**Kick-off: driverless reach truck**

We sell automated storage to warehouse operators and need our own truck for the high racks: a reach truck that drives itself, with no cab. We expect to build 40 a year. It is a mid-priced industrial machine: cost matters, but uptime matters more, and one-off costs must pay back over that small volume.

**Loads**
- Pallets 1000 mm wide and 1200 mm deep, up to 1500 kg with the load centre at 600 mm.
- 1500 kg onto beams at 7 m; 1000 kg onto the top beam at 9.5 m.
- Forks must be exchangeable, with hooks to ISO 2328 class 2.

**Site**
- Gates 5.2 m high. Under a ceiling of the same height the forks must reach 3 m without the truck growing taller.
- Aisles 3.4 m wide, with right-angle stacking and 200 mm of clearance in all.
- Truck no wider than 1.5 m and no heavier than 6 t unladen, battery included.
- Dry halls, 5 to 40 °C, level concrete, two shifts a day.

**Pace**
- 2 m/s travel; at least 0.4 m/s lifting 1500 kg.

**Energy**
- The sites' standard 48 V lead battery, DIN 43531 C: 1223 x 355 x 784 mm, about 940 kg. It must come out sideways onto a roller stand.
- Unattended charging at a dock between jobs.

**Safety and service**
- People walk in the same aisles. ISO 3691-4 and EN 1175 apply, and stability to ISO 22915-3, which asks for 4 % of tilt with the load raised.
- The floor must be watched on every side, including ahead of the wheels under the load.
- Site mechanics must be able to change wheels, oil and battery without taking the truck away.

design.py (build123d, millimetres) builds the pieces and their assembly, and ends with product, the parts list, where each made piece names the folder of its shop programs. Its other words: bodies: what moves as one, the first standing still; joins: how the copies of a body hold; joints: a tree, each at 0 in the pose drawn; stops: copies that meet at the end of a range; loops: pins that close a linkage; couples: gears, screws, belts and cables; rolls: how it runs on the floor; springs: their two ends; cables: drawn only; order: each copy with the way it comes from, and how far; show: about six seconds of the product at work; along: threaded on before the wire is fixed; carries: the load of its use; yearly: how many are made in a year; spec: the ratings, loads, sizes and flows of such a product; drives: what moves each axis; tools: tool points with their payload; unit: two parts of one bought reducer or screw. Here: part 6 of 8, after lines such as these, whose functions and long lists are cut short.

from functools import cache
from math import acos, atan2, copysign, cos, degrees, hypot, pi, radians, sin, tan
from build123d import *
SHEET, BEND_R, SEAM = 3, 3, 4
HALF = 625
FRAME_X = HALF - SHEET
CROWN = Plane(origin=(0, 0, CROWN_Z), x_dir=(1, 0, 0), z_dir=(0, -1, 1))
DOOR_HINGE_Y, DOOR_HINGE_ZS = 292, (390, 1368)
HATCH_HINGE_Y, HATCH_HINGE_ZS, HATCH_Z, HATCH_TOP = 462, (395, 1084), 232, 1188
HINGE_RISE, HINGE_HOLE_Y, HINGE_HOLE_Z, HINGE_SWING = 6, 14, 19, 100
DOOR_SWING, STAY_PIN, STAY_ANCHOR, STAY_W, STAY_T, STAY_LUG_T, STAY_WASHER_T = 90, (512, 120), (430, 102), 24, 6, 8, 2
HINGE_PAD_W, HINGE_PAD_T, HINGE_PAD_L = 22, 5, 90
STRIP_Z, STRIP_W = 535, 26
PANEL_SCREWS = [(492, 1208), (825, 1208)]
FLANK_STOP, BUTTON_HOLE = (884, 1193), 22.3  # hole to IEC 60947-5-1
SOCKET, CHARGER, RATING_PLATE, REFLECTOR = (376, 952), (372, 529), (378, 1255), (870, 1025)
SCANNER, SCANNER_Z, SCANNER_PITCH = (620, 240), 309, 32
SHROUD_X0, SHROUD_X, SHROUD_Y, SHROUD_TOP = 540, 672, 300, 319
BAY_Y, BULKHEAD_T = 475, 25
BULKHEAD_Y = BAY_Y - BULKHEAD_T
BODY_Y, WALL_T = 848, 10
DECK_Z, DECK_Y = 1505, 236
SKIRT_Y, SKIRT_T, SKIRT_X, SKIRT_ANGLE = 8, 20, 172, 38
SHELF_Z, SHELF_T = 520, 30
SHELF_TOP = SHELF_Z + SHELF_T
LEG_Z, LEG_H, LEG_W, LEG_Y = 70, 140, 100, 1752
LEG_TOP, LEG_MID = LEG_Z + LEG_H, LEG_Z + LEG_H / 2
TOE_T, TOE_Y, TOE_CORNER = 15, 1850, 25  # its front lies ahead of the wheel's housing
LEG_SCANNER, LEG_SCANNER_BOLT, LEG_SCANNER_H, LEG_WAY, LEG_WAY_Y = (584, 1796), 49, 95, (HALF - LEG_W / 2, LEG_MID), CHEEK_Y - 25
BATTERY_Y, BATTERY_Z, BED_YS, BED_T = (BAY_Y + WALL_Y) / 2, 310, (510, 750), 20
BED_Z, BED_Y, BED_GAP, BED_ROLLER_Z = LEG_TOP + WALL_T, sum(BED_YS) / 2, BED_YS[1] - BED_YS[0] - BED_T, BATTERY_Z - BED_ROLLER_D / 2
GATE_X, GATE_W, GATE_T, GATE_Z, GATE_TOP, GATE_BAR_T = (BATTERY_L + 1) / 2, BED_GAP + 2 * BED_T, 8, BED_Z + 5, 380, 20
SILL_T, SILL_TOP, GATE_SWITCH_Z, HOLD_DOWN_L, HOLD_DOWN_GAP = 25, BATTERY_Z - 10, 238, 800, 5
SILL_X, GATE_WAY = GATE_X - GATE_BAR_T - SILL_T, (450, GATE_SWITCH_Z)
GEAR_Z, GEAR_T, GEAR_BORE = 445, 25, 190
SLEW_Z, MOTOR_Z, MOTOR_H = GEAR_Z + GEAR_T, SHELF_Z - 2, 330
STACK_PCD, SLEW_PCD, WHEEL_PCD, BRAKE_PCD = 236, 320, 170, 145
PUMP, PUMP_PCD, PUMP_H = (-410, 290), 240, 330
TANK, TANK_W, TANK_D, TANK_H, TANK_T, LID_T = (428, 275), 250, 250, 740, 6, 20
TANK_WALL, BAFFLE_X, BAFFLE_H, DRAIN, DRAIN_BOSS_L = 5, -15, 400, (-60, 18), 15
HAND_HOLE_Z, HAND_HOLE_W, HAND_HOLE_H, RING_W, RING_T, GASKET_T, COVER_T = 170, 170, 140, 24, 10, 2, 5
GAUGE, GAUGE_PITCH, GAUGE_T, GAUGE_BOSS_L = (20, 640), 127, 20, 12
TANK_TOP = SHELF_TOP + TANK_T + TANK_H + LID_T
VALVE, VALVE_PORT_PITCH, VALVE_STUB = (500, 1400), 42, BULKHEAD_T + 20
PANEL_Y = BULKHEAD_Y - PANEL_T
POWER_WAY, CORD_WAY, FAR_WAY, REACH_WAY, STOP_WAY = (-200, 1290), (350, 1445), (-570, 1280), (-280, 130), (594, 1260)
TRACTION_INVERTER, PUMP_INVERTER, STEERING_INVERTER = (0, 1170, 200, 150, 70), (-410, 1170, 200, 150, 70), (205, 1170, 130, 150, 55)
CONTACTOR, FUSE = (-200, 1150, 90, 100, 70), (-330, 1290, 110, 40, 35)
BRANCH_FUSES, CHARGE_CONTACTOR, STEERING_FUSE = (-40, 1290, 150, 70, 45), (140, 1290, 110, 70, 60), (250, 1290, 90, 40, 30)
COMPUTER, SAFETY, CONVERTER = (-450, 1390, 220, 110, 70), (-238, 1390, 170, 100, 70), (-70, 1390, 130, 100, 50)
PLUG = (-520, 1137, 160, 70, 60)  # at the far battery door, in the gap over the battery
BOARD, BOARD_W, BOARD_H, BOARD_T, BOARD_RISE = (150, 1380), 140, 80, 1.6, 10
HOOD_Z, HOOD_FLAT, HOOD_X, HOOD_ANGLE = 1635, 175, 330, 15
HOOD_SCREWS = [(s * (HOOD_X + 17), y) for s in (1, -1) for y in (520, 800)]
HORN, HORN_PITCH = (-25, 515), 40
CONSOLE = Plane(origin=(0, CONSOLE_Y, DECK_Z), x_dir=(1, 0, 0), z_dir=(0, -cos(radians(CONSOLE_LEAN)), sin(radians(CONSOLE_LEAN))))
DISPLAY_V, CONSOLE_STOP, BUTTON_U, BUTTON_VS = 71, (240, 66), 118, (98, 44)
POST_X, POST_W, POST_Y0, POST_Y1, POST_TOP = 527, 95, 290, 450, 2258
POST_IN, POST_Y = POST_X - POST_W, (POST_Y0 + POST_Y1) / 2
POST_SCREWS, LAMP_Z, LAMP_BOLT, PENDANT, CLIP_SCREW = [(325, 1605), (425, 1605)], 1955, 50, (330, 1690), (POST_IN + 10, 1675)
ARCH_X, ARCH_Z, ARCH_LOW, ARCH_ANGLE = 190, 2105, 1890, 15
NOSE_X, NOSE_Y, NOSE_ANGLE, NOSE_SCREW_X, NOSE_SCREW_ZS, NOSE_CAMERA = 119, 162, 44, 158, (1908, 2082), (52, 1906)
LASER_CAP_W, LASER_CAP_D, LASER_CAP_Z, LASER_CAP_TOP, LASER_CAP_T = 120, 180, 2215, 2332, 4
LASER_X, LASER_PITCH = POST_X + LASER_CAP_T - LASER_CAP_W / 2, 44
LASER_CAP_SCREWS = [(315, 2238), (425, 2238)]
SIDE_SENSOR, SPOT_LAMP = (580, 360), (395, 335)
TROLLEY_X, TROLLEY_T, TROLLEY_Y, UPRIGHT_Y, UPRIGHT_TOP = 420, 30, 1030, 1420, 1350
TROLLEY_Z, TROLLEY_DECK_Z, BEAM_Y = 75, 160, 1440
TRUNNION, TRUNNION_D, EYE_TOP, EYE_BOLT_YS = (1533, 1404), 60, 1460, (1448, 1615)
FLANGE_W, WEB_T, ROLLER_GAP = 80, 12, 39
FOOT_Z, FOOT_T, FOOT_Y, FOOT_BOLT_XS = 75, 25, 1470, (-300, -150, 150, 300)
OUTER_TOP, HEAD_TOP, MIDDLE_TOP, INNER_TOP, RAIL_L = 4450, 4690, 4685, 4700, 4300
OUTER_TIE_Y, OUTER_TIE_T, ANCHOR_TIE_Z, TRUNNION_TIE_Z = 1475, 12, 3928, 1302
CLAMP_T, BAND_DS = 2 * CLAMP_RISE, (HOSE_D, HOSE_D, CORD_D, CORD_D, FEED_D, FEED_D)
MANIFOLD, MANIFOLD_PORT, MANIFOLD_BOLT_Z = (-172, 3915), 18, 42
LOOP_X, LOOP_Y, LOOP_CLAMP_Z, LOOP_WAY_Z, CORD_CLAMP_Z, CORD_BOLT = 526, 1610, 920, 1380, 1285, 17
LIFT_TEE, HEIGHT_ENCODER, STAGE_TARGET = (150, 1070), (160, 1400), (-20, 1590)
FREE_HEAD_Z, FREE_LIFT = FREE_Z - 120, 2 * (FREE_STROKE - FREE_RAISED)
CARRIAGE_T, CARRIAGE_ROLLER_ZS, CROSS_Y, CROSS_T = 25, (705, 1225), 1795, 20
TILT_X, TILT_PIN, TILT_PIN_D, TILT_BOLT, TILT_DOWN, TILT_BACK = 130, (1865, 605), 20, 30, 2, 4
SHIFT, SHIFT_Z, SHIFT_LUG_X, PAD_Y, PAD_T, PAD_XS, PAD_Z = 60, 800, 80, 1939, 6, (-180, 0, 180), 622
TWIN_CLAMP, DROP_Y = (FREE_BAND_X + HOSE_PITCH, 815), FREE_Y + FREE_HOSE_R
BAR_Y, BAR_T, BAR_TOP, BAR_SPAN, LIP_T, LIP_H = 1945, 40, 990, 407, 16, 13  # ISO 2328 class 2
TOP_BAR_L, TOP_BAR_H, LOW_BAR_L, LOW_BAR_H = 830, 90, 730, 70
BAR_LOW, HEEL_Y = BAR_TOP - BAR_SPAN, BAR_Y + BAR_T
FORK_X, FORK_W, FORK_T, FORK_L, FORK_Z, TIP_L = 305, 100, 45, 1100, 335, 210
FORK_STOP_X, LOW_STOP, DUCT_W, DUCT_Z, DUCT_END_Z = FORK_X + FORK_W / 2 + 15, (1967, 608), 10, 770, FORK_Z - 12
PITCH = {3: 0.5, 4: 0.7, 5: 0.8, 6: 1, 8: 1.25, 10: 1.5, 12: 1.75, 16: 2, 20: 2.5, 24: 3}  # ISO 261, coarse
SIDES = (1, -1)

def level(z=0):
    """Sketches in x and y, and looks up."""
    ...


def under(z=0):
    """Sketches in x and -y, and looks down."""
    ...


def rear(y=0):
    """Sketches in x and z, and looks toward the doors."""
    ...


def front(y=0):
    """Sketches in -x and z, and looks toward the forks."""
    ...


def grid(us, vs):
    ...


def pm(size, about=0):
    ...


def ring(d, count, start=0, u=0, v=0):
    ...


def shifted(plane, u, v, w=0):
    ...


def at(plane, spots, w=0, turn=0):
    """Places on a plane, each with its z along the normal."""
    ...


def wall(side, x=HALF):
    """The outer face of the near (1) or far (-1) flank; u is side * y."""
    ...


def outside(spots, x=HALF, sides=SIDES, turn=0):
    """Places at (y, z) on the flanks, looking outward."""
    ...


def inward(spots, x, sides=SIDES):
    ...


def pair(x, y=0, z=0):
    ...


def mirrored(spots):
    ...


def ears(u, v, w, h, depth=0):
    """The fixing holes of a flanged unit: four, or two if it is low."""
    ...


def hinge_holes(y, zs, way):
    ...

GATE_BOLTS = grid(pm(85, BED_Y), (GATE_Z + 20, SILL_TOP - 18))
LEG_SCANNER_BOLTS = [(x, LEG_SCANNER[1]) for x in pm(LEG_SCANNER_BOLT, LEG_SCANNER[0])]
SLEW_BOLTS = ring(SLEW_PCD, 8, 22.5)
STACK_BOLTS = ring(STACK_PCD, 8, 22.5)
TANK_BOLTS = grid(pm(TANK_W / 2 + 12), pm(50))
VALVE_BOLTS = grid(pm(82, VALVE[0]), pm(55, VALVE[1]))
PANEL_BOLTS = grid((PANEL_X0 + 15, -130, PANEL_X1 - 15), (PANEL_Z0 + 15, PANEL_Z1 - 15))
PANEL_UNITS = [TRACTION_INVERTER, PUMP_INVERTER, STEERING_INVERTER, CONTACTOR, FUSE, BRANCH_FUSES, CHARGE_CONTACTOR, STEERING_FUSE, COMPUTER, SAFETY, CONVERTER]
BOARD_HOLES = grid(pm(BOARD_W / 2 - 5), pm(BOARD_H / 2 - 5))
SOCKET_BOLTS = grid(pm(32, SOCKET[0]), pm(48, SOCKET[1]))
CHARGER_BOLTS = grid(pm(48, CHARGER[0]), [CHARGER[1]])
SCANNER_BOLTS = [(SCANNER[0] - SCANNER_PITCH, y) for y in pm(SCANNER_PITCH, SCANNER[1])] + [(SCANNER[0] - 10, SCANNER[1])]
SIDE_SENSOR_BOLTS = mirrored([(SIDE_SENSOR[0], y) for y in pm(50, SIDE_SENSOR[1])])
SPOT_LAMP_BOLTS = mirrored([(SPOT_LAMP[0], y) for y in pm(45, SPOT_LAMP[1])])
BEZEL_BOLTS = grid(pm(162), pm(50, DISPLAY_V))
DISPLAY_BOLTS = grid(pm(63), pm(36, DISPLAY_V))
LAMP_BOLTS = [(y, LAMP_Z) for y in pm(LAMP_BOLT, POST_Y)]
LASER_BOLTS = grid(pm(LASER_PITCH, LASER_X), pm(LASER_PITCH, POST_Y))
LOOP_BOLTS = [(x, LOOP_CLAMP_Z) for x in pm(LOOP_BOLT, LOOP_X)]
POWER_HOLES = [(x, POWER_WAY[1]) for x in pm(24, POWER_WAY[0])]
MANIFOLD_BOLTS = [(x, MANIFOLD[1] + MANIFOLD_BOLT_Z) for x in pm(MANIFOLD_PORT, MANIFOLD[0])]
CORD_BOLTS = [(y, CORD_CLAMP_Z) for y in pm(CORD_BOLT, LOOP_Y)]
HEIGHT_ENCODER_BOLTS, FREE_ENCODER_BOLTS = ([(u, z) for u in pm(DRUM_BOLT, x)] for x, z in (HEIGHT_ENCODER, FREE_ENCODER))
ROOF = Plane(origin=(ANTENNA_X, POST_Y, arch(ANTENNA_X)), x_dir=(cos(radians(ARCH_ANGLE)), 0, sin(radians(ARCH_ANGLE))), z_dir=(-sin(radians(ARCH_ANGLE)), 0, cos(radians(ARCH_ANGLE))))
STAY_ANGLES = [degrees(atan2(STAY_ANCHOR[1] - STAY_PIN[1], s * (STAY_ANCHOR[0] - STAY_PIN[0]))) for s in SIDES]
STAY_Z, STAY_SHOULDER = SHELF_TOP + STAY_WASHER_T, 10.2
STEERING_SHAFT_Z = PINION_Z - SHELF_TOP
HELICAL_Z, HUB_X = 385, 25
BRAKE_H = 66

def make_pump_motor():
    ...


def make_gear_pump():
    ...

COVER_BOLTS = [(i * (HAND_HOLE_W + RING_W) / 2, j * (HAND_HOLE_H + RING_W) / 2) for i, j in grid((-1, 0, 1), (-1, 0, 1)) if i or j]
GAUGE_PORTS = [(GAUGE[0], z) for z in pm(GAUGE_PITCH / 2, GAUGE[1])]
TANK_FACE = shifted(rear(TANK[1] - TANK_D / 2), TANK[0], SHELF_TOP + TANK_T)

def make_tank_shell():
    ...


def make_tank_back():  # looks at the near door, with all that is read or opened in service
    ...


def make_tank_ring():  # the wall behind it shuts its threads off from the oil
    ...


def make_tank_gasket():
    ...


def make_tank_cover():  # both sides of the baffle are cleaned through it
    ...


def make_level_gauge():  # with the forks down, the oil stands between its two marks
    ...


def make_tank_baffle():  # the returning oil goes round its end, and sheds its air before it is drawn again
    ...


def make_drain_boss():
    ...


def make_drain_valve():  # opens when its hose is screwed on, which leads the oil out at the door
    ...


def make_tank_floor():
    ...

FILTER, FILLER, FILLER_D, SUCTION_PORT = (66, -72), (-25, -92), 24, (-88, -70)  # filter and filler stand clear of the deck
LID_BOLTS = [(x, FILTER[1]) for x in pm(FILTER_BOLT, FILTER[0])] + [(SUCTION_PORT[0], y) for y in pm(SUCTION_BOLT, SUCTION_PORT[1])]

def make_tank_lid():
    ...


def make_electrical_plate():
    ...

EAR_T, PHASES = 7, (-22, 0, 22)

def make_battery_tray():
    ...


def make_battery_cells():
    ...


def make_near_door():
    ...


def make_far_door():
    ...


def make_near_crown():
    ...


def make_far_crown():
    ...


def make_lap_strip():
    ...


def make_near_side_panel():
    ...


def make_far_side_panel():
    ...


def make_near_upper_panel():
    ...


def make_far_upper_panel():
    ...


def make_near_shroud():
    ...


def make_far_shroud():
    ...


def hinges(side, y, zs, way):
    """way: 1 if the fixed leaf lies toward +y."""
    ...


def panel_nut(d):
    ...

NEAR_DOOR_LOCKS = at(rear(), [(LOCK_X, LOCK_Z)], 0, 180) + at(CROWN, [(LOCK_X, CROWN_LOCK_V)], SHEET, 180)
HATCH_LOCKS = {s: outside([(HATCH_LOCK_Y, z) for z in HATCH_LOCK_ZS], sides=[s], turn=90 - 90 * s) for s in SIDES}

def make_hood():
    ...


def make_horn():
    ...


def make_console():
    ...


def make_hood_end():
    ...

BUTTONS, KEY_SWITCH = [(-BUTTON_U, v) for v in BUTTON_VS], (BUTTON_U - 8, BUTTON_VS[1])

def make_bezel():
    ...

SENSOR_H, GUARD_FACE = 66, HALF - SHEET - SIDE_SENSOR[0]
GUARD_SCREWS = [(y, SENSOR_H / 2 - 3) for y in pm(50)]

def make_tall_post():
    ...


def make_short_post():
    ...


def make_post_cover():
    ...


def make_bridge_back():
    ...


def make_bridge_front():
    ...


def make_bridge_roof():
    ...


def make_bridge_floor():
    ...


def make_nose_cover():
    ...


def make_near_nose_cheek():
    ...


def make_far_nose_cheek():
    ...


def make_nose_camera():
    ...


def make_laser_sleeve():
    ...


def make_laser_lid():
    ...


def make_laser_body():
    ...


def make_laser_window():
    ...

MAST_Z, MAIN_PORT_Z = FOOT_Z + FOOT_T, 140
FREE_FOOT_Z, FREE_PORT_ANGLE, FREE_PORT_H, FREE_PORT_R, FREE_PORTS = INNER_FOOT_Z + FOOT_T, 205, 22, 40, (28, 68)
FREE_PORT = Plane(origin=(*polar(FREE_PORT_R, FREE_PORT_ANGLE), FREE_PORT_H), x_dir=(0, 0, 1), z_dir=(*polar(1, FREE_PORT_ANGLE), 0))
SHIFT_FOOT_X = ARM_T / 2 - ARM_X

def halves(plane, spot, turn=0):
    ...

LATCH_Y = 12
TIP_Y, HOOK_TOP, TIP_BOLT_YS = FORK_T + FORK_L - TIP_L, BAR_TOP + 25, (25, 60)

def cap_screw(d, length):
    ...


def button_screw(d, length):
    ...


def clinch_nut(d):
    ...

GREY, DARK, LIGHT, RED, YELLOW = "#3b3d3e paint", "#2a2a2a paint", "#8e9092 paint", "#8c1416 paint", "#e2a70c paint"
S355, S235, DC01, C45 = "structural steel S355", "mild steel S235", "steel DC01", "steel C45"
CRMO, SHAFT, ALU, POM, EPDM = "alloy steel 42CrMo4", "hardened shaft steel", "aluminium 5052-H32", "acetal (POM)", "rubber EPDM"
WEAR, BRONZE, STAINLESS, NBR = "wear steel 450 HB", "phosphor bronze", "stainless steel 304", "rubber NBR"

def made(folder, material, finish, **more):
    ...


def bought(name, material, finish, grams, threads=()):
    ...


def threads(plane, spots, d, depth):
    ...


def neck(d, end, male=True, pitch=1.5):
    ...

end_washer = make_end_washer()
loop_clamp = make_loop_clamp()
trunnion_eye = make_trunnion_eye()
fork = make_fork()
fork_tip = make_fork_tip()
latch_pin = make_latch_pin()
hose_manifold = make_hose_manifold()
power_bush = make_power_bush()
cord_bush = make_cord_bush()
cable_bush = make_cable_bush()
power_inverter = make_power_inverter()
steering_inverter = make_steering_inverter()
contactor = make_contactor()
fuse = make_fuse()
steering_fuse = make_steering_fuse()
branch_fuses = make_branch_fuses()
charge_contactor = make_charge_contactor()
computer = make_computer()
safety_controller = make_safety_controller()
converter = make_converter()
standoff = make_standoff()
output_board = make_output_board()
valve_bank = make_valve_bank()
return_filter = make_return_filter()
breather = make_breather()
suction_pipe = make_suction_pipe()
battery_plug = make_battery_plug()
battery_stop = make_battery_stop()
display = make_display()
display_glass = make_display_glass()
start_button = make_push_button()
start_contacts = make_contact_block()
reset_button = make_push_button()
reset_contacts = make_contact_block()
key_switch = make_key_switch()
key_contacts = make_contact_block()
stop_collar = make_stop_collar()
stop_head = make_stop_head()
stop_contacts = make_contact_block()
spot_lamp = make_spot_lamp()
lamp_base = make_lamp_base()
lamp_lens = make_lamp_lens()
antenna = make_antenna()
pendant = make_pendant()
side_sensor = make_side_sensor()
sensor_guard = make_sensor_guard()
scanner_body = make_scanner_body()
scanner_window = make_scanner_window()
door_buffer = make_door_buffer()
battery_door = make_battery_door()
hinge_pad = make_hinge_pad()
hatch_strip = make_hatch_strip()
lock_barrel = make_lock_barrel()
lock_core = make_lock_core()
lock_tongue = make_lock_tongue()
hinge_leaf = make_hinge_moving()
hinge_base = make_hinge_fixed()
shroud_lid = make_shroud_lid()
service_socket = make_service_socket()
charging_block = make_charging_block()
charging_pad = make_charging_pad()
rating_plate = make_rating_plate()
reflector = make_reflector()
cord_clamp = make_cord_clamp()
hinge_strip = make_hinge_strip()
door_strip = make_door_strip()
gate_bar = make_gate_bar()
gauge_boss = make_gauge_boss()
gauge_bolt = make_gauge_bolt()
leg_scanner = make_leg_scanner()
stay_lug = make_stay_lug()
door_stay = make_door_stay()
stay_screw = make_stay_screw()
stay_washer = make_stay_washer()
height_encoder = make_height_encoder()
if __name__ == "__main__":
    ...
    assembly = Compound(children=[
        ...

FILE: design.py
        *[place * hose_manifold for place in at(rear(OUTER_TIE_Y), [MANIFOLD])],  # Hose manifold
        *[place * button_screw(8, 16) for place in at(rear(OUTER_TIE_Y - 6), MANIFOLD_BOLTS)],  # Button screw M8x16
        *[place * height_encoder for place in at(rear(OUTER_TIE_Y), [HEIGHT_ENCODER])],  # Height encoder
        *[place * cap_screw(5, 16) for place in at(rear(OUTER_TIE_Y - 5), HEIGHT_ENCODER_BOLTS)],  # Screw M5x16
        *[place * trunnion_eye for place in pair(TROLLEY_X + TROLLEY_T / 2)],  # Trunnion eye
        *[place * cap_screw(16, 140) for place in at(level(EYE_TOP), grid(pm(TROLLEY_X + TROLLEY_T / 2), EYE_BOLT_YS))],  # Screw M16x140
        *[place * cap_screw(12, 55) for place in at(rear(BEAM_Y), [(x, FOOT_Z + FOOT_T / 2) for x in FOOT_BOLT_XS])],  # Screw M12x55
        Pos(FORK_X, HEEL_Y, 0) * fork,  # Fork-1
        Pos(FORK_X, HEEL_Y + TIP_Y, 0) * fork_tip,  # Fork tip-1
        *[place * cap_screw(6, 20) for place in at(under(FORK_Z - FORK_T + 15), [(FORK_X, -HEEL_Y - TIP_Y - y) for y in TIP_BOLT_YS])],  # Screw M6x20
        Pos(-FORK_X, HEEL_Y, 0) * fork,  # Fork-2
        Pos(-FORK_X, HEEL_Y + TIP_Y, 0) * fork_tip,  # Fork tip-2
        *[place * cap_screw(6, 20) for place in at(under(FORK_Z - FORK_T + 15), [(-FORK_X, -HEEL_Y - TIP_Y - y) for y in TIP_BOLT_YS])],  # Screw M6x20
        *[place * latch_pin for place in pair(FORK_X, BAR_Y + LATCH_Y, HOOK_TOP)],  # Latch pin
        *[place * cap_screw(10, 20) for place in pair(FORK_STOP_X, BAR_Y + LATCH_Y, BAR_TOP - LIP_H)],  # Screw M10x20
        *[place * end_washer for place in outside([LOW_STOP], LOW_BAR_L / 2)],  # End washer
        *[place * cap_screw(10, 20) for place in outside([LOW_STOP], LOW_BAR_L / 2 + 4)],  # Screw M10x20
        *[place * power_bush for place in at(front(BAY_Y), [(-x, z) for x, z in POWER_HOLES])],  # Power bush
        *[place * cord_bush for place in at(rear(BULKHEAD_Y), [CORD_WAY])],  # Cord bush
        *[place * cable_bush for place in at(rear(BULKHEAD_Y), [REACH_WAY])],  # Cable bush
        Pos(0, BULKHEAD_Y, 0) * make_electrical_plate(),  # Electrical plate-1
        *[place * cable_bush for place in at(rear(PANEL_Y), [FAR_WAY])],  # Cable bush
        *[place * power_inverter for place in at(rear(PANEL_Y), [TRACTION_INVERTER[:2], PUMP_INVERTER[:2]])],  # Power inverter
        *[place * steering_inverter for place in at(rear(PANEL_Y), [STEERING_INVERTER[:2]])],  # Steering inverter
        *[place * contactor for place in at(rear(PANEL_Y), [CONTACTOR[:2]])],  # Contactor
        *[place * fuse for place in at(rear(PANEL_Y), [FUSE[:2]])],  # Fuse
        *[place * branch_fuses for place in at(rear(PANEL_Y), [BRANCH_FUSES[:2]])],  # Branch fuses
        *[place * charge_contactor for place in at(rear(PANEL_Y), [CHARGE_CONTACTOR[:2]])],  # Charge contactor
        *[place * steering_fuse for place in at(rear(PANEL_Y), [STEERING_FUSE[:2]])],  # Steering fuse
        *[place * computer for place in at(rear(PANEL_Y), [COMPUTER[:2]])],  # Computer
        *[place * safety_controller for place in at(rear(PANEL_Y), [SAFETY[:2]])],  # Safety controller
        *[place * converter for place in at(rear(PANEL_Y), [CONVERTER[:2]])],  # Converter
        *[place * cap_screw(6, 16) for place in at(rear(PANEL_Y - EAR_T), [spot for unit in PANEL_UNITS for spot in ears(*unit)])],  # Screw M6x16
        *[place * standoff for place in at(rear(PANEL_Y), [(BOARD[0] + u, BOARD[1] + v) for u, v in BOARD_HOLES])],  # Standoff
        *[place * output_board for place in at(rear(PANEL_Y - BOARD_RISE), [BOARD])],  # Output board
        *[place * cap_screw(3, 6) for place in at(rear(PANEL_Y - BOARD_RISE - BOARD_T), [(BOARD[0] + u, BOARD[1] + v) for u, v in BOARD_HOLES])],  # Screw M3x6
        *[place * cap_screw(8, 25) for place in at(rear(PANEL_Y), PANEL_BOLTS)],  # Screw M8x25
        *[place * valve_bank for place in at(rear(BULKHEAD_Y), [VALVE])],  # Valve bank
        *[place * cap_screw(8, 25) for place in at(rear(BULKHEAD_Y - 10), VALVE_BOLTS)],  # Screw M8x25
        Pos(*PUMP, SHELF_TOP) * make_pump_motor(),  # Pump motor-1
        Pos(*PUMP, SHELF_TOP + PUMP_H) * make_gear_pump(),  # Gear pump-1
        *[place * cap_screw(10, 30) for place in at(level(SHELF_TOP + PUMP_H + 14), [(x, PUMP[1]) for x in pm(62, PUMP[0])])],  # Screw M10x30
        *[place * cap_screw(12, 40) for place in at(level(SHELF_TOP + 16), ring(PUMP_PCD, 4, 45, *PUMP))],  # Screw M12x40
        Pos(*TANK, SHELF_TOP) * make_tank_floor(),  # Tank floor-1
        Pos(*TANK, SHELF_TOP + TANK_T) * Rot(0, 0, 180) * make_tank_shell(),  # Tank shell-1
        Pos(*TANK, SHELF_TOP + TANK_T) * make_tank_back(),  # Tank back-1
        Pos(TANK[0] + BAFFLE_X, TANK[1], SHELF_TOP + TANK_T) * make_tank_baffle(),  # Tank baffle-1
        at(TANK_FACE, [DRAIN])[0] * make_drain_boss(),  # Drain boss-1
        at(TANK_FACE, [DRAIN], DRAIN_BOSS_L)[0] * make_drain_valve(),  # Drain valve-1
        at(TANK_FACE, [(0, HAND_HOLE_Z)])[0] * make_tank_ring(),  # Tank ring-1
        at(TANK_FACE, [(0, HAND_HOLE_Z)], RING_T)[0] * make_tank_gasket(),  # Tank gasket-1
        at(TANK_FACE, [(0, HAND_HOLE_Z)], RING_T + GASKET_T)[0] * make_tank_cover(),  # Tank cover-1
        *[place * gauge_boss for place in at(TANK_FACE, GAUGE_PORTS)],  # Gauge boss
        at(TANK_FACE, [GAUGE], GAUGE_BOSS_L)[0] * make_level_gauge(),  # Level gauge-1
        *[place * gauge_bolt for place in at(TANK_FACE, GAUGE_PORTS, GAUGE_BOSS_L + GAUGE_T)],  # Gauge bolt
        Pos(*TANK, TANK_TOP - LID_T) * make_tank_lid(),  # Tank lid-1
        *[place * return_filter for place in at(shifted(level(TANK_TOP), *TANK), [FILTER])],  # Return filter
        *[place * breather for place in at(shifted(level(TANK_TOP), *TANK), [FILLER])],  # Breather
        *[place * suction_pipe for place in at(shifted(level(TANK_TOP), *TANK), [SUCTION_PORT])],  # Suction pipe
        *[place * cap_screw(6, 16) for place in at(shifted(level(TANK_TOP), *TANK), LID_BOLTS, 8)],  # Screw M6x16
        *[place * cap_screw(8, 25) for place in at(shifted(level(SHELF_TOP + TANK_T), *TANK), TANK_BOLTS)],  # Screw M8x25
        *[place * battery_plug for place in at(front(BAY_Y), [(-PLUG[0], PLUG[1])])],  # Battery plug
        *[place * cap_screw(6, 16) for place in at(front(BAY_Y + EAR_T), [(-x, z) for x, z in ears(*PLUG)])],  # Screw M6x16
        Pos(0, BATTERY_Y, BATTERY_Z) * make_battery_tray(),  # Battery tray-1
        Pos(0, BATTERY_Y, BATTERY_Z) * make_battery_cells(),  # Battery cells-1
        *[place * battery_stop for place in pair(GATE_X + GATE_T / 2)],  # Battery stop
        *[place * gate_bar for place in pair(GATE_X - GATE_BAR_T / 2)],  # Gate bar
        *[place * button_screw(10, 40) for place in outside(GATE_BOLTS, GATE_X)],  # Button screw M10x40
        *[place * cable_bush for place in at(front(BODY_Y), mirrored([STOP_WAY]))],  # Cable bush
        *[place * loop_clamp for place in halves(front(BODY_Y), (-LOOP_X, LOOP_CLAMP_Z), 180)],  # Loop clamp
        *[place * cap_screw(6, 55) for place in at(front(BODY_Y + CLAMP_T), [(-x, z) for x, z in LOOP_BOLTS])],  # Screw M6x55
        *[place * cord_clamp for place in outside([(LOOP_Y, CORD_CLAMP_Z)], TROLLEY_X + TROLLEY_T, [1])],  # Cord clamp
        *[place * cap_screw(6, 55) for place in outside(CORD_BOLTS, TROLLEY_X + TROLLEY_T + CLAMP_T, [1])],  # Screw M6x55
        make_hood(),  # Hood-1
        Location(CONSOLE) * make_console(),  # Console-1
        Pos(0, BODY_Y, 0) * make_hood_end(),  # Hood end-1
        *[p * Rot(180, 0, 0) * clinch_nut(5) for p in at(CONSOLE, BEZEL_BOLTS)],  # Clinch nut M5
        Pos(*HORN, HOOD_Z - SHEET) * make_horn(),  # Horn-1
        *[place * button_screw(5, 10) for place in at(level(HOOD_Z), [(x, HORN[1]) for x in pm(HORN_PITCH / 2, HORN[0])])],  # Button screw M5x10
        Location(CONSOLE.offset(SHEET)) * make_bezel(),  # Bezel-1
        *[place * display for place in at(CONSOLE, [(0, DISPLAY_V)], 2 * SHEET)],  # Display
        *[place * display_glass for place in at(CONSOLE, [(0, DISPLAY_V)], 2 * SHEET)],  # Display glass
        *[p * Rot(180, 0, 0) * cap_screw(4, 8) for p in at(CONSOLE, DISPLAY_BOLTS, SHEET)],  # Screw M4x8
        *[place * start_button for place in at(CONSOLE, [BUTTONS[0]], 2 * SHEET)],  # Start button
        *[p * Pos(0, 0, -SHEET) * panel_nut(22) for p in at(CONSOLE, [BUTTONS[0]], 2 * SHEET)],  # Panel nut
        *[place * start_contacts for place in at(CONSOLE, [BUTTONS[0]], 2 * SHEET)],  # Start contacts
        *[place * reset_button for place in at(CONSOLE, [BUTTONS[1]], 2 * SHEET)],  # Reset button
        *[p * Pos(0, 0, -SHEET) * panel_nut(22) for p in at(CONSOLE, [BUTTONS[1]], 2 * SHEET)],  # Panel nut
        *[place * reset_contacts for place in at(CONSOLE, [BUTTONS[1]], 2 * SHEET)],  # Reset contacts
        *[place * key_switch for place in at(CONSOLE, [KEY_SWITCH], 2 * SHEET)],  # Key switch
        *[p * Pos(0, 0, -SHEET) * panel_nut(22) for p in at(CONSOLE, [KEY_SWITCH], 2 * SHEET)],  # Panel nut
        *[place * key_contacts for place in at(CONSOLE, [KEY_SWITCH], 2 * SHEET)],  # Key contacts
        *[place * button_screw(5, 10) for place in at(CONSOLE, BEZEL_BOLTS, 2 * SHEET)],  # Button screw M5x10
        *[place * stop_collar for place in at(CONSOLE, [CONSOLE_STOP], SHEET)],  # Stop collar
        *[place * stop_head for place in at(CONSOLE, [CONSOLE_STOP], SHEET)],  # Stop head
        *[p * Pos(0, 0, -SHEET) * panel_nut(22) for p in at(CONSOLE, [CONSOLE_STOP], SHEET)],  # Panel nut
        *[place * stop_contacts for place in at(CONSOLE, [CONSOLE_STOP], SHEET)],  # Stop contacts
        *[place * button_screw(6, 12) for place in at(level(DECK_Z + SHEET), HOOD_SCREWS)],  # Button screw M6x12
        *[place * spot_lamp for place in pair(*SPOT_LAMP, DECK_Z)],  # Spot lamp
        *[place * cap_screw(5, 12) for place in at(level(DECK_Z + 5), SPOT_LAMP_BOLTS)],  # Screw M5x12
        make_tall_post(),  # Tall post-1
        *[place * clinch_nut(6) for place in inward(LASER_CAP_SCREWS, POST_X - SHEET, [1])],  # Clinch nut M6
        Pos(0, POST_Y0 + SHEET / 2, 0) * make_bridge_back(),  # Bridge back-1
        *[place * clinch_nut(6) for place in at(front(POST_Y0 + SHEET), grid(pm(NOSE_SCREW_X), NOSE_SCREW_ZS))],  # Clinch nut M6
        make_bridge_floor(),  # Bridge floor-1
        Pos(0, POST_Y1 - SHEET / 2, 0) * make_bridge_front(),  # Bridge front-1
        make_short_post(),  # Short post-1
        make_bridge_roof(),  # Bridge roof-1
        Pos(POST_IN, 0, 0) * make_post_cover(),  # Post cover-1
        *[place * lamp_base for place in outside([(POST_Y, LAMP_Z)], POST_X)],  # Lamp base
        *[place * lamp_lens for place in outside([(POST_Y, LAMP_Z)], POST_X)],  # Lamp lens
        *[place * clinch_nut(5) for place in inward(LAMP_BOLTS, POST_X - SHEET)],  # Clinch nut M5
        *[place * button_screw(5, 10) for place in outside(LAMP_BOLTS, POST_X + 4)],  # Button screw M5x10
        *[p * Pos(0, 0, -SHEET) * panel_nut(22) for p in outside([(POST_Y, LAMP_Z)], POST_X)],  # Panel nut
        *[place * antenna for place in at(ROOF, [(0, 0)], SHEET)],  # Antenna
        *[p * Pos(0, 0, -SHEET) * panel_nut(22) for p in at(ROOF, [(0, 0)], SHEET)],  # Panel nut
        *[place * pendant for place in outside([PENDANT], POST_X, [-1])],  # Pendant
        *[place * cap_screw(5, 12) for place in inward([(PENDANT[0], z) for z in pm(35, PENDANT[1])], POST_X - SHEET, [-1])],  # Screw M5x12
        *[place * cable_bush for place in at(rear(POST_Y0), [(0, ARCH_LOW + 30)])],  # Cable bush
        make_nose_cover(),  # Nose cover-1
        make_near_nose_cheek(),  # Near nose cheek-1
        make_far_nose_cheek(),  # Far nose cheek-1
        Pos(0, *NOSE_CAMERA) * make_nose_camera(),  # Nose camera-1
        *[place * button_screw(4, 10) for place in outside([(y, NOSE_CAMERA[1]) for y in pm(12, NOSE_CAMERA[0])], NOSE_X + SHEET)],  # Button screw M4x10
        *[place * button_screw(6, 12) for place in at(rear(POST_Y0 - SHEET), grid(pm(NOSE_SCREW_X), NOSE_SCREW_ZS))],  # Button screw M6x12
        Pos(LASER_X, POST_Y, LASER_CAP_Z) * make_laser_sleeve(),  # Laser sleeve-1
        Pos(LASER_X, POST_Y, LASER_CAP_TOP) * make_laser_lid(),  # Laser lid-1
        Pos(LASER_X, POST_Y, LASER_CAP_TOP) * make_laser_body(),  # Laser body-1
        Pos(LASER_X, POST_Y, LASER_CAP_TOP + 4) * make_laser_window(),  # Laser window-1
        *[place * button_screw(5, 10) for place in at(level(LASER_CAP_TOP + SHEET), LASER_BOLTS)],  # Button screw M5x10
        *[place * button_screw(6, 12) for place in outside(LASER_CAP_SCREWS, POST_X + LASER_CAP_T, [1])],  # Button screw M6x12
        *[place * button_screw(8, 12) for place in outside(POST_SCREWS, POST_X)],  # Button screw M8x12
        *[Pos(s * SIDE_SENSOR[0], SIDE_SENSOR[1], DECK_Z) * Rot(0, 0, 90 - 90 * s) * side_sensor for s in SIDES],  # Side sensor
        *[Pos(s * SIDE_SENSOR[0], SIDE_SENSOR[1], DECK_Z) * Rot(0, 0, 90 - 90 * s) * sensor_guard for s in SIDES],  # Sensor guard
        *[place * cap_screw(5, 80) for place in at(level(DECK_Z + SENSOR_H + SHEET), SIDE_SENSOR_BOLTS)],  # Screw M5x80
        *[Pos(s * SCANNER[0], SCANNER[1], SCANNER_Z) * Rot(0, 0, 90 - 90 * s) * scanner_body for s in SIDES],  # Scanner body
        *[Pos(s * SCANNER[0], SCANNER[1], SCANNER_Z) * Rot(0, 0, 90 - 90 * s) * scanner_window for s in SIDES],  # Scanner window
        *[place * door_buffer for place in at(front(SKIRT_Y), [(x, SHELF_Z - 60) for x in pm(40)])],  # Door buffer
        Pos((HALF - SHEET / 2), 0, 0) * battery_door,  # Battery door-1
        *[Pos((FRAME_X - HINGE_PAD_T / 2), HATCH_HINGE_Y + HINGE_HOLE_Y, z) * hinge_pad for z in HATCH_HINGE_ZS],  # Hinge pad
        Pos((HALF + SHEET / 2), 0, STRIP_Z) * hatch_strip,  # Hatch strip-1
        *[place * lock_barrel for place in HATCH_LOCKS[1]],  # Lock barrel

        *[place * lock_core for place in HATCH_LOCKS[1]],  # Lock core
        *[p * Pos(0, 0, -SHEET) * panel_nut(19) for p in HATCH_LOCKS[1]],  # Lock nut
        *[place * lock_tongue for place in HATCH_LOCKS[1]],  # Lock tongue
        Pos(-(HALF - SHEET / 2), 0, 0) * battery_door,  # Battery door-2
        *[Pos(-(FRAME_X - HINGE_PAD_T / 2), HATCH_HINGE_Y + HINGE_HOLE_Y, z) * hinge_pad for z in HATCH_HINGE_ZS],  # Hinge pad
        Pos(-(HALF + SHEET / 2), 0, STRIP_Z) * hatch_strip,  # Hatch strip-2
        *[place * lock_barrel for place in HATCH_LOCKS[-1]],  # Lock barrel
        *[place * lock_core for place in HATCH_LOCKS[-1]],  # Lock core
        *[p * Pos(0, 0, -SHEET) * panel_nut(19) for p in HATCH_LOCKS[-1]],  # Lock nut
        *[place * lock_tongue for place in HATCH_LOCKS[-1]],  # Lock tongue
        Pos(HALF - SHEET / 2, 0, 0) * make_near_side_panel(),  # Near side panel-1
        Pos(SHEET / 2 - HALF, 0, 0) * make_far_side_panel(),  # Far side panel-1
        *[place * rating_plate for place in outside([RATING_PLATE], sides=[1])],  # Rating plate
        *[place * hinge_leaf for place in hinges(1, HATCH_HINGE_Y, HATCH_HINGE_ZS, -1)],  # Hinge leaf
        *[place * hinge_base for place in hinges(1, HATCH_HINGE_Y, HATCH_HINGE_ZS, -1)],  # Hinge base
        *[place * button_screw(5, 12) for place in outside(hinge_holes(HATCH_HINGE_Y, HATCH_HINGE_ZS, 1), HALF + SHEET, [1])],  # Button screw M5x12
        *[place * hinge_leaf for place in hinges(-1, HATCH_HINGE_Y, HATCH_HINGE_ZS, -1)],  # Hinge leaf
        *[place * hinge_base for place in hinges(-1, HATCH_HINGE_Y, HATCH_HINGE_ZS, -1)],  # Hinge base
        *[place * button_screw(5, 12) for place in outside(hinge_holes(HATCH_HINGE_Y, HATCH_HINGE_ZS, 1), HALF + SHEET, [-1])],  # Button screw M5x12
        *[place * button_screw(5, 16) for place in outside(hinge_holes(HATCH_HINGE_Y, HATCH_HINGE_ZS, -1), HALF + SHEET)],  # Button screw M5x16
        make_near_shroud(),  # Near shroud-1
        Pos(0, 0, SHROUD_TOP + SHEET / 2) * shroud_lid,  # Shroud lid-1
        make_far_shroud(),  # Far shroud-1
        Pos(0, 0, SHROUD_TOP + SHEET / 2) * Rot(0, 180, 0) * shroud_lid,  # Shroud lid-2
        *[place * button_screw(6, 20) for place in at(level(SHROUD_TOP + SHEET), mirrored(SCANNER_BOLTS))],  # Button screw M6x20
        *[place * service_socket for place in outside([SOCKET], sides=[1])],  # Service socket
        *[place * button_screw(5, 16) for place in outside(SOCKET_BOLTS, HALF + 3, [1])],  # Button screw M5x16
        *[place * charging_block for place in outside([CHARGER], sides=[1])],  # Charging block
        *[place * charging_pad for place in outside([(CHARGER[0], z) for z in pm(48, CHARGER[1])], sides=[1])],  # Charging pad
        *[place * cap_screw(5, 25) for place in outside(CHARGER_BOLTS, HALF + 10, [1])],  # Screw M5x25
        Pos(FRAME_X, 0, 0) * make_near_upper_panel(),  # Near upper panel-1
        *[place * stop_collar for place in outside([FLANK_STOP], sides=[1])],  # Stop collar
        *[place * stop_head for place in outside([FLANK_STOP], sides=[1])],  # Stop head
        *[p * Pos(0, 0, -SHEET) * panel_nut(22) for p in outside([FLANK_STOP], sides=[1])],  # Panel nut
        *[place * stop_contacts for place in outside([FLANK_STOP], sides=[1])],  # Stop contacts
        Pos(-FRAME_X, 0, 0) * make_far_upper_panel(),  # Far upper panel-1
        *[place * reflector for place in outside([REFLECTOR])],  # Reflector
        *[place * stop_collar for place in outside([FLANK_STOP], sides=[-1])],  # Stop collar
        *[place * stop_head for place in outside([FLANK_STOP], sides=[-1])],  # Stop head
        *[p * Pos(0, 0, -SHEET) * panel_nut(22) for p in outside([FLANK_STOP], sides=[-1])],  # Panel nut
        *[place * stop_contacts for place in outside([FLANK_STOP], sides=[-1])],  # Stop contacts
        *[place * button_screw(6, 12) for place in outside(PANEL_SCREWS)],  # Button screw M6x12
        make_far_door(),  # Far door-1
        Location(CROWN) * make_far_crown(),  # Far crown-1
        Pos(0, SHEET, 0) * make_lap_strip(),  # Lap strip-1
        Pos(-(FRAME_X - HINGE_PAD_T / 2), DOOR_HINGE_Y - HINGE_HOLE_Y, 0) * hinge_strip,  # Hinge strip-1
        Pos(-(HALF + SHEET / 2), 0, STRIP_Z) * door_strip,  # Door strip-1
        *[place * hinge_leaf for place in hinges(-1, DOOR_HINGE_Y, DOOR_HINGE_ZS, 1)],  # Hinge leaf
        *[place * hinge_base for place in hinges(-1, DOOR_HINGE_Y, DOOR_HINGE_ZS, 1)],  # Hinge base
        *[place * button_screw(5, 12) for place in outside(hinge_holes(DOOR_HINGE_Y, DOOR_HINGE_ZS, -1), HALF + SHEET, [-1])],  # Button screw M5x12
        *[place * button_screw(5, 16) for place in outside(hinge_holes(DOOR_HINGE_Y, DOOR_HINGE_ZS, 1), HALF + SHEET, [-1])],  # Button screw M5x16
        make_near_door(),  # Near door-1
        Location(CROWN) * make_near_crown(),  # Near crown-1
        Pos((FRAME_X - HINGE_PAD_T / 2), DOOR_HINGE_Y - HINGE_HOLE_Y, 0) * hinge_strip,  # Hinge strip-2
        Pos((HALF + SHEET / 2), 0, STRIP_Z) * door_strip,  # Door strip-2
        *[place * lock_barrel for place in NEAR_DOOR_LOCKS],  # Lock barrel
        *[place * lock_core for place in NEAR_DOOR_LOCKS],  # Lock core
        *[p * Pos(0, 0, -SHEET) * panel_nut(19) for p in NEAR_DOOR_LOCKS],  # Lock nut
        *[place * lock_tongue for place in NEAR_DOOR_LOCKS],  # Lock tongue
        *[place * hinge_leaf for place in hinges(1, DOOR_HINGE_Y, DOOR_HINGE_ZS, 1)],  # Hinge leaf
        *[place * hinge_base for place in hinges(1, DOOR_HINGE_Y, DOOR_HINGE_ZS, 1)],  # Hinge base
        *[place * button_screw(5, 12) for place in outside(hinge_holes(DOOR_HINGE_Y, DOOR_HINGE_ZS, -1), HALF + SHEET, [1])],  # Button screw M5x12
        *[place * button_screw(5, 16) for place in outside(hinge_holes(DOOR_HINGE_Y, DOOR_HINGE_ZS, 1), HALF + SHEET, [1])],  # Button screw M5x16
        *[place * cap_screw(6, 16) for place in at(shifted(TANK_FACE, 0, HAND_HOLE_Z), COVER_BOLTS, RING_T + GASKET_T + COVER_T)],  # Screw M6x16
        *[place * leg_scanner for place in pair(*LEG_SCANNER, LEG_Z + TOE_T)],  # Leg scanner
        *[place * cap_screw(6, 16) for place in at(level(LEG_Z + TOE_T + 6), mirrored(LEG_SCANNER_BOLTS))],  # Screw M6x16
        *[place * cable_bush for place in pair(LEG_WAY[0], LEG_WAY_Y, LEG_TOP)],  # Cable bush
        *[place * cable_bush for place in at(rear(BULKHEAD_Y), mirrored([LEG_WAY, GATE_WAY]))],  # Cable bush
        *[Pos(0, 0, SHELF_TOP - STAY_LUG_T / 2) * Rot(0, a, 0) * stay_lug for a in (0, 180)],  # Stay lug
        *[place * Rot(0, 0, a) * door_stay for place, a in zip(pair(*STAY_PIN, STAY_Z), STAY_ANGLES)],  # Door stay
        *[place * stay_washer for z in (SHELF_TOP, SHELF_TOP + STAY_SHOULDER - STAY_WASHER_T) for place in pair(*STAY_PIN, z) + pair(*STAY_ANCHOR, z)],  # Stay washer
        *[place * stay_screw for place in pair(*STAY_PIN, SHELF_TOP) + pair(*STAY_ANCHOR, SHELF_TOP)],  # Stay screw
        *[place * cap_screw(6, 55) for place in at(rear(CROSS_Y), [TWIN_CLAMP], CLAMP_T)],  # Screw M6x55
        *[place * button_screw(4, 10) for place in outside([(SIDE_SENSOR[1] + y, DECK_Z + z) for y, z in GUARD_SCREWS])],  # Button screw M4x10
        *[place * clinch_nut(5) for place in at(front(POST_Y0 + SHEET), [CLIP_SCREW])],  # Clinch nut M5
        *[place * button_screw(5, 10) for place in at(rear(POST_Y0), [(-CLIP_SCREW[0], CLIP_SCREW[1])])],  # Button screw M5x10
    ])

product = {
    "name": "Autonomous reach truck",
    "yearly": 40,
    "pieces": {
        "Bumper": made("bumper", S355, GREY),
        "Belly plate": made("belly_plate", S355, GREY),
        "Skirt": made("skirt", S235, GREY),
        "Ram lug": made("ram_lug", S355, GREY),
        "Bulkhead": made("bulkhead", S355, GREY),
        "Near pillar": made("near_pillar", S355, GREY),
        "Far pillar": made("far_pillar", S355, GREY),
        "Counterweight": made("counterweight", S235, GREY),
        "Scanner bracket": made("scanner_bracket", S355, GREY),
        "Shelf": made("shelf", S355, GREY),
        "Track": made("track", S355, GREY),
        "Leg beam": made("leg_beam", S355, GREY),
        "Inner cheek": made("inner_cheek", S355, GREY),
        "Housing back": made("housing_back", S355, GREY),
        "Outer cheek": made("outer_cheek", S355, GREY),
        "Housing front": made("housing_front", S355, GREY),
        "Leg toe": made("leg_toe", S355, GREY),
        "Tray": made("tray", S355, GREY),
        "Battery bed": made("battery_bed", S355, GREY),
        "Battery sill": made("battery_sill", S355, GREY, threads=[{**threads(wall(-1, SILL_T / 2), [(-BED_Y, GATE_SWITCH_Z)], 12, SILL_T)[0], "pitch": 1}]),
        "Gate switch": bought("inductive safety switch M12 x 1 with lock nut, 4 mm range, 24 V, two OSSD", "steel", "steel", 35, [neck(12, SILL_T - 1.5, pitch=1)]),
        "Hold down": made("hold_down", S355, GREY),
        "Bed axle": bought("heavy conveyor roller 60 x 212 with ball bearings, axle 20, 500 kg", "steel", "zinc steel", 660),
        "Bed roller": bought("heavy conveyor roller 60 x 212 with ball bearings, axle 20, 500 kg", "steel", "zinc steel", 1400),
        "Front wall": made("front_wall", S355, GREY),
        "Panel ledge": made("panel_ledge", S355, GREY),
        "Deck": made("deck", S355, GREY),
        "Post lug": made("post_lug", S355, GREY),
        "Lock keeper": made("lock_keeper", S355, GREY),
        "Load hub": bought("polyurethane load wheel 254 x 114 on a steel centre, seats for 6309, 3400 kg", "steel", GREY, 18800),
        "Load tyre": bought("polyurethane load wheel 254 x 114 on a steel centre, seats for 6309, 3400 kg", "polyurethane", "#3b2f2a rubber", 3100),
        "Wheel bearing outer": bought("ball bearing 6309-2RS, 45 x 100 x 25", "steel", "steel", 470),
        "Wheel bearing inner": bought("ball bearing 6309-2RS, 45 x 100 x 25", "steel", "steel", 360),
        "Wheel spacer": made("wheel_spacer", S355, "blackened steel"),
        "Shim": bought("shim ring DIN 988 45 x 56 x 2", "steel", "steel", 13),
        "Load axle": made("load_axle", CRMO, GREY),
        "Button screw M10x16": {"bought": "ISO7380 M10x16", "finish": "zinc steel"},
        "Wheel cap": made("wheel_cap", DC01, YELLOW),
        "Button screw M6x12": {"bought": "ISO7380 M6x12", "finish": "zinc steel"},
        "Gearbox housing": bought("helical and bevel wheel gearbox 20:1, taper roller bearings, oil filled", "cast iron", "dark grey paint", 36000, threads(level(GEAR_Z), STACK_BOLTS, 10, 22)),
        "Gearbox input": bought("helical and bevel wheel gearbox 20:1, taper roller bearings, oil filled", "steel", "steel", 1200),
        "Gearbox layshaft": bought("helical and bevel wheel gearbox 20:1, taper roller bearings, oil filled", "steel", "steel", 3800),
        "Gearbox output": bought("helical and bevel wheel gearbox 20:1, taper roller bearings, oil filled", "steel", "steel", 11000, threads(level(41), ring(WHEEL_PCD, 6), 12, 41 - HUB_X)),
        "Drive wheel": bought("polyurethane drive wheel 360 x 130 on an iron centre, 3200 kg", "polyurethane on cast iron", "#3b2f2a rubber", 24000),
        "Screw M12x30": {"bought": "ISO4762 M12x30"},
        "Steering gear": made("steering_gear", C45, "blackened steel"),
        "Slewing inner": bought("four-point slewing bearing 190 x 350 x 50, centring spigot 280, sealed", "steel", "steel", 10500),
        "Slewing outer": bought("four-point slewing bearing 190 x 350 x 50, centring spigot 280, sealed", "steel", "steel", 13500, threads(level(SHELF_Z - SLEW_Z), SLEW_BOLTS, 12, 30)),
        "Traction stator": bought("induction traction motor 48 V 6.5 kW, 21 N m, 3000 rpm", "steel", "black paint", 34000, threads(level(MOTOR_H), ring(BRAKE_PCD, 3, 30), 8, 16)),
        "Traction rotor": bought("induction traction motor 48 V 6.5 kW, 21 N m, 3000 rpm", "steel", "steel", 18000),
        "Screw M10x110": {"bought": "ISO4762 M10x110"},
        "Steering lug": made("steering_lug", S355, "zinc steel"),
        "Screw M10x130": {"bought": "ISO4762 M10x130"},
        "Brake body": bought("spring-applied brake 60 N m, 24 V", "steel", "steel", 6500, threads(level(BRAKE_H), [(x, 0) for x in pm(36)], 4, 10)),
        "Brake disc": bought("spring-applied brake 60 N m, 24 V", "steel", "steel", 500),
        "Screw M8x80": {"bought": "ISO4762 M8x80"},
        "Motor encoder": bought("hollow-shaft safety encoder, 24 V, two channels", "aluminium", "black plastic", 250),
        "Screw M4x10": {"bought": "ISO4762 M4x10"},
        "Screw M12x55": {"bought": "ISO4762 M12x55"},
        "Steering stop": made("steering_stop", S355, "zinc steel"),
        "Screw M12x70": {"bought": "ISO4762 M12x70"},
        "Steering motor": bought("planetary gear motor 48 V 1.1 kW, 64:1, 195 N m, flange with spigot 85, absolute safety encoder", "steel", "black paint", 14500),
        "Steering shaft": bought("planetary gear motor 48 V 1.1 kW, 64:1, 195 N m, flange with spigot 85, absolute safety encoder", "steel", "steel", 1200, threads(under(STEERING_SHAFT_Z + 0.5), [(0, 0)], 10, 22)),
        "Steering pinion": made("steering_pinion", CRMO, "blackened steel"),
        "End washer": bought("shaft end washer 11 x 42 x 4, zinc plated", "steel", "zinc steel", 40),
        "Screw M10x20": {"bought": "ISO4762 M10x20"},
        "Screw M8x30": {"bought": "ISO4762 M8x30"},
        "Fan": bought("fan 120 x 38 with finger guard, 24 V 7 W", "pbt", "black plastic", 300),
        "Screw M4x45": {"bought": "ISO4762 M4x45"},
        "Reach barrel": bought("hydraulic cylinder 50/30 x 486, cross tubes for 25 mm pins, transfer tube to the gland, 200 bar", "steel", "black paint", 7400),
        "Reach rod": bought("hydraulic cylinder 50/30 x 486, cross tubes for 25 mm pins, transfer tube to the gland, 200 bar", "steel", "chrome", 4200),
        "Reach pin": made("reach_pin", CRMO, "blackened steel"),
        "Screw M8x20": {"bought": "ISO4762 M8x20"},
        "Wire encoder": bought("draw-wire safety encoder, 0.75 m, 24 V, two channels", "aluminium", "black plastic", 220),
        "Height encoder": bought("draw-wire safety encoder, 4 m, 24 V, two channels", "aluminium", "black plastic", 900),
        "Screw M5x16": {"bought": "ISO4762 M5x16"},
        "Trolley beam": made("trolley_beam", S355, DARK),
        "Trolley lug": made("trolley_lug", S355, DARK),
        "Trolley deck": made("trolley_deck", S355, DARK),
        "Trolley side": made("trolley_side", S355, GREY),
        "Trolley back": made("trolley_back", S355, GREY),
        "Back band": made("back_band", S235, GREY),
        "Back bush": bought("push-in cable bush 30 x 15", "rubber", "grey rubber", 6),
        "Loop bracket": made("loop_bracket", S355, DARK),
        "Trolley roller stub": made("trolley_roller_stub", S355, GREY),
        "Trolley roller race": bought("adjustable combined roller bearing 45 x 99.2 x 48", "steel", "steel", 580),
        "Trolley roller": bought("adjustable combined roller bearing 45 x 99.2 x 48", "steel", "steel", 1750),
        "Lift tee": bought("hydraulic distributor block, four ports G1/2, with burst valve, 250 bar", "steel", "zinc steel", 1300),
        "Screw M6x16": {"bought": "ISO4762 M6x16"},
        "Junction box": bought("sensor junction box with M12 sockets, 24 V", "pa6", "black plastic", 250),
        "Loop clamp": made("loop_clamp", ALU, "black anodised aluminium"),
        "Screw M6x55": {"bought": "ISO4762 M6x55"},
        "Reach stop": made("reach_stop", S355, "zinc steel"),
        "Track buffer": bought("rubber stop buffer 40 x 25, stud M8 x 18", "rubber", "black rubber", 55, [neck(8, -18, pitch=PITCH[8])]),
        "Screw M10x40": {"bought": "ISO4762 M10x40"},
        "Mast foot": made("mast_foot", S355, DARK),
        "Outer rail": made("outer_rail", S355, DARK),
        "Outer head": made("outer_head", S355, DARK),
        "Base tie": made("base_tie", S235, DARK),
        "Trunnion tie": made("trunnion_tie", S235, DARK),
        "Anchor tie": made("anchor_tie", S235, DARK),
        "Anchor lug": made("anchor_lug", S355, DARK),
        "Barrel keeper": made("barrel_keeper", S355, DARK),
        "Barrel hook": made("barrel_hook", S355, DARK),
        "Low wrap": made("low_wrap", S235, DARK),
        "Top wrap": made("top_wrap", S235, DARK),
        "Sling peg": made("sling_peg", S355, DARK),
        "Head peg": made("head_peg", S355, DARK),
        "Screw M16x20": {"bought": "ISO4762 M16x20", "finish": "blackened steel"},
        "Trunnion plate": made("trunnion_plate", S355, DARK),
        "Trunnion": made("trunnion", S355, GREY),
        "Front scanner": bought("safety laser scanner 275 degrees, 80 high, 24 V 4 W, two OSSD", "aluminium", "dark grey plastic", 700),
        "Leg scanner": bought("safety laser scanner 270 degrees, 80 x 80 x 95, 24 V 6 W, two OSSD", "aluminium", "dark grey plastic", 800),
        "Main barrel": bought("hydraulic plunger cylinder 55 x 3500, hollow rod 55 x 10, barrel 70 x 5, with burst valve, 200 bar", "steel", DARK, 38000),
        "Main rod": bought("hydraulic plunger cylinder 55 x 3500, hollow rod 55 x 10, barrel 70 x 5, with burst valve, 200 bar", "steel", "dark steel", 52500, threads(level(MIDDLE_TOP - MAST_Z), [(0, 0)], 16, 30)),
        "Set screw M10x25": {"bought": "ISO4026 M10x25"},
        "Chain anchor": bought("leaf chain ISO 4347 LH1244 with anchor bolt M16", "steel", "zinc steel", 650, [{"male": True, "d": 16, "pitch": 2, "from": [0, 0, -62], "to": [0, 0, 60]}]),
        "Chain end": bought("leaf chain ISO 4347 LH1244 with anchor bolt M16", "steel", "dark steel", 1000),
        "Anchor nut": {"bought": "ISO4032 M16"},
        "Mast rail": bought("hot-rolled mast section I 180 x 80 x 12, 450 MPa, sawn 4300 long", "steel", DARK, 165000),
        "Middle foot plate": made("middle_foot_plate", S355, DARK),
        "Middle head plate": made("middle_head_plate", S355, DARK),
        "Middle tie": made("middle_tie", S235, DARK),
        "Target tie": made("target_tie", S235, DARK),
        "Stage stop": made("stage_stop", S355, DARK),
        "Sheave bracket": made("sheave_bracket", S355, DARK),
        "Mast crown": made("mast_crown", S355, DARK),
        "Mast roller stub": made("mast_roller_stub", S355, DARK, threads=threads(under(1 - WEB_T), [(0, 0)], 16, 27)),
        "Roller shim": bought("shim ring DIN 988 45 x 56 x 1", "steel", "steel", 7),
        "Mast roller race": bought("adjustable combined mast roller bearing 45 x 139.2 x 31", "steel", "steel", 420),
        "Mast roller": bought("adjustable combined mast roller bearing 45 x 139.2 x 31", "steel", "steel", 2300),
        "Stage target": made("stage_target", S235, "zinc steel"),
        "Button screw M8x20": {"bought": "ISO7380 M8x20"},
        "Inner foot": made("inner_foot", S355, DARK),
        "Inner foot plate": made("inner_foot_plate", S355, DARK),
        "Head tie": made("head_tie", S235, DARK),
        "Inner tie": made("inner_tie", S235, DARK),
        "Hose tie": made("hose_tie", S235, DARK),
        "Stage lug": made("stage_lug", S355, "blackened steel"),
        "Screw M16x40": {"bought": "ISO4762 M16x40"},
        "Carriage stop": made("carriage_stop", S355, "blackened steel"),
        "Collar tie": made("collar_tie", S235, DARK),
        "Button screw M6x10": {"bought": "ISO7380 M6x10"},
        "Free collar": made("free_collar", S355, DARK),
        "Band clamp": made("band_clamp", ALU, "black anodised aluminium"),
        "Free band clamp": made("free_band_clamp", ALU, "black anodised aluminium"),
        "Free barrel": bought("hydraulic free-lift cylinder 75/60 x 1800, hollow rod, single acting, cushioned, port in the cap, 200 bar", "steel", DARK, 35000, [*threads(under(), [(0, 0)], 16, 28), {**threads(FREE_PORT, [(0, 0)], 20, 16)[0], "d": 22, "pitch": 1.5}]),
        "Free rod": bought("hydraulic free-lift cylinder 75/60 x 1800, hollow rod, single acting, cushioned, port in the cap, 200 bar", "steel", "chrome", 26000, threads(level(FREE_HEAD_Z - FREE_FOOT_Z), [(0, 0)], 16, 30)),
        "Port valve": bought("screw-in burst valve M22 x 1.5 with two ports G3/8, 250 bar", "steel", "zinc steel", 620, [neck(22, -14)]),
        "Screw M16x50": {"bought": "ISO4762 M16x50"},
        "Carriage plate": made("carriage_plate", S355, DARK),
        "Carriage side": made("carriage_side", S355, DARK),
        "Carriage rib": made("carriage_rib", S355, DARK),
        "Carriage tie": made("carriage_tie", S355, DARK),
        "Carriage lug": made("carriage_lug", S355, DARK),
        "Bush": bought("wrapped composite bush 50 x 55 x 25", "steel", "bronze", 80),
        "Edge trim": bought("self-adhesive edge trim 20 x 2, 330 long", "rubber", "black rubber", 15),
        "Tilt barrel": bought("hydraulic cylinder 40/25 x 38, front flange, position sensor, 200 bar", "steel", "black paint", 1500),
        "Tilt rod": bought("hydraulic cylinder 40/25 x 38, front flange, position sensor, 200 bar", "steel", "chrome", 750, threads(Plane((0, -20, TILT_PIN[0] - CROSS_Y), z_dir=(0, -1, 0)), [(0, 0)], 8, 10)),
        "Screw M10x30": {"bought": "ISO4762 M10x30"},
        "Selector valve": bought("6/2 solenoid selector valve 24 V, with load-holding valves, ports G1/4, 250 bar", "steel", "zinc steel", 3600),
        "Twin clamp": bought("split twin cord clamp for 9 mm, 30 apart, one bolt M6", "pp", "black plastic", 55),
        "Carriage box": bought("input and output box with Ethernet switch and twelve M12 sockets, 24 V", "pa6", "black plastic", 750),
        "Tilt beam": made("tilt_beam", S355, DARK),
        "Tilt arm": made("tilt_arm", S355, DARK),
        "Tilt lug": made("tilt_lug", WEAR, DARK),
        "Slide pad": made("slide_pad", BRONZE, "bronze"),
        "Screw M5x25": {"bought": "ISO4762 M5x25"},
        "Shift barrel": bought("hydraulic cylinder 40/25 x 120, tapped ends, position sensor, 200 bar", "steel", "black paint", 1700, threads(under(), [(0, 0)], 12, 22)),
        "Shift rod": bought("hydraulic cylinder 40/25 x 120, tapped ends, position sensor, 200 bar", "steel", "chrome", 800, threads(level(SHIFT_LUG_X - SHIFT_FOOT_X), [(0, 0)], 12, 22)),
        "Screw M12x40": {"bought": "ISO4762 M12x40"},
        "Tilt pin": made("tilt_pin", SHAFT, "steel"),
        "Set screw M8x10": {"bought": "ISO4026 M8x10"},
        "Frame web": made("frame_web", S355, DARK),
        "Top bar": made("top_bar", S355, DARK),
        "Low bar": made("low_bar", S355, DARK),
        "Bar lug": made("bar_lug", S355, DARK),
        "Shift lug": made("shift_lug", S355, DARK),
        "Flap lug": made("flap_lug", S355, DARK),
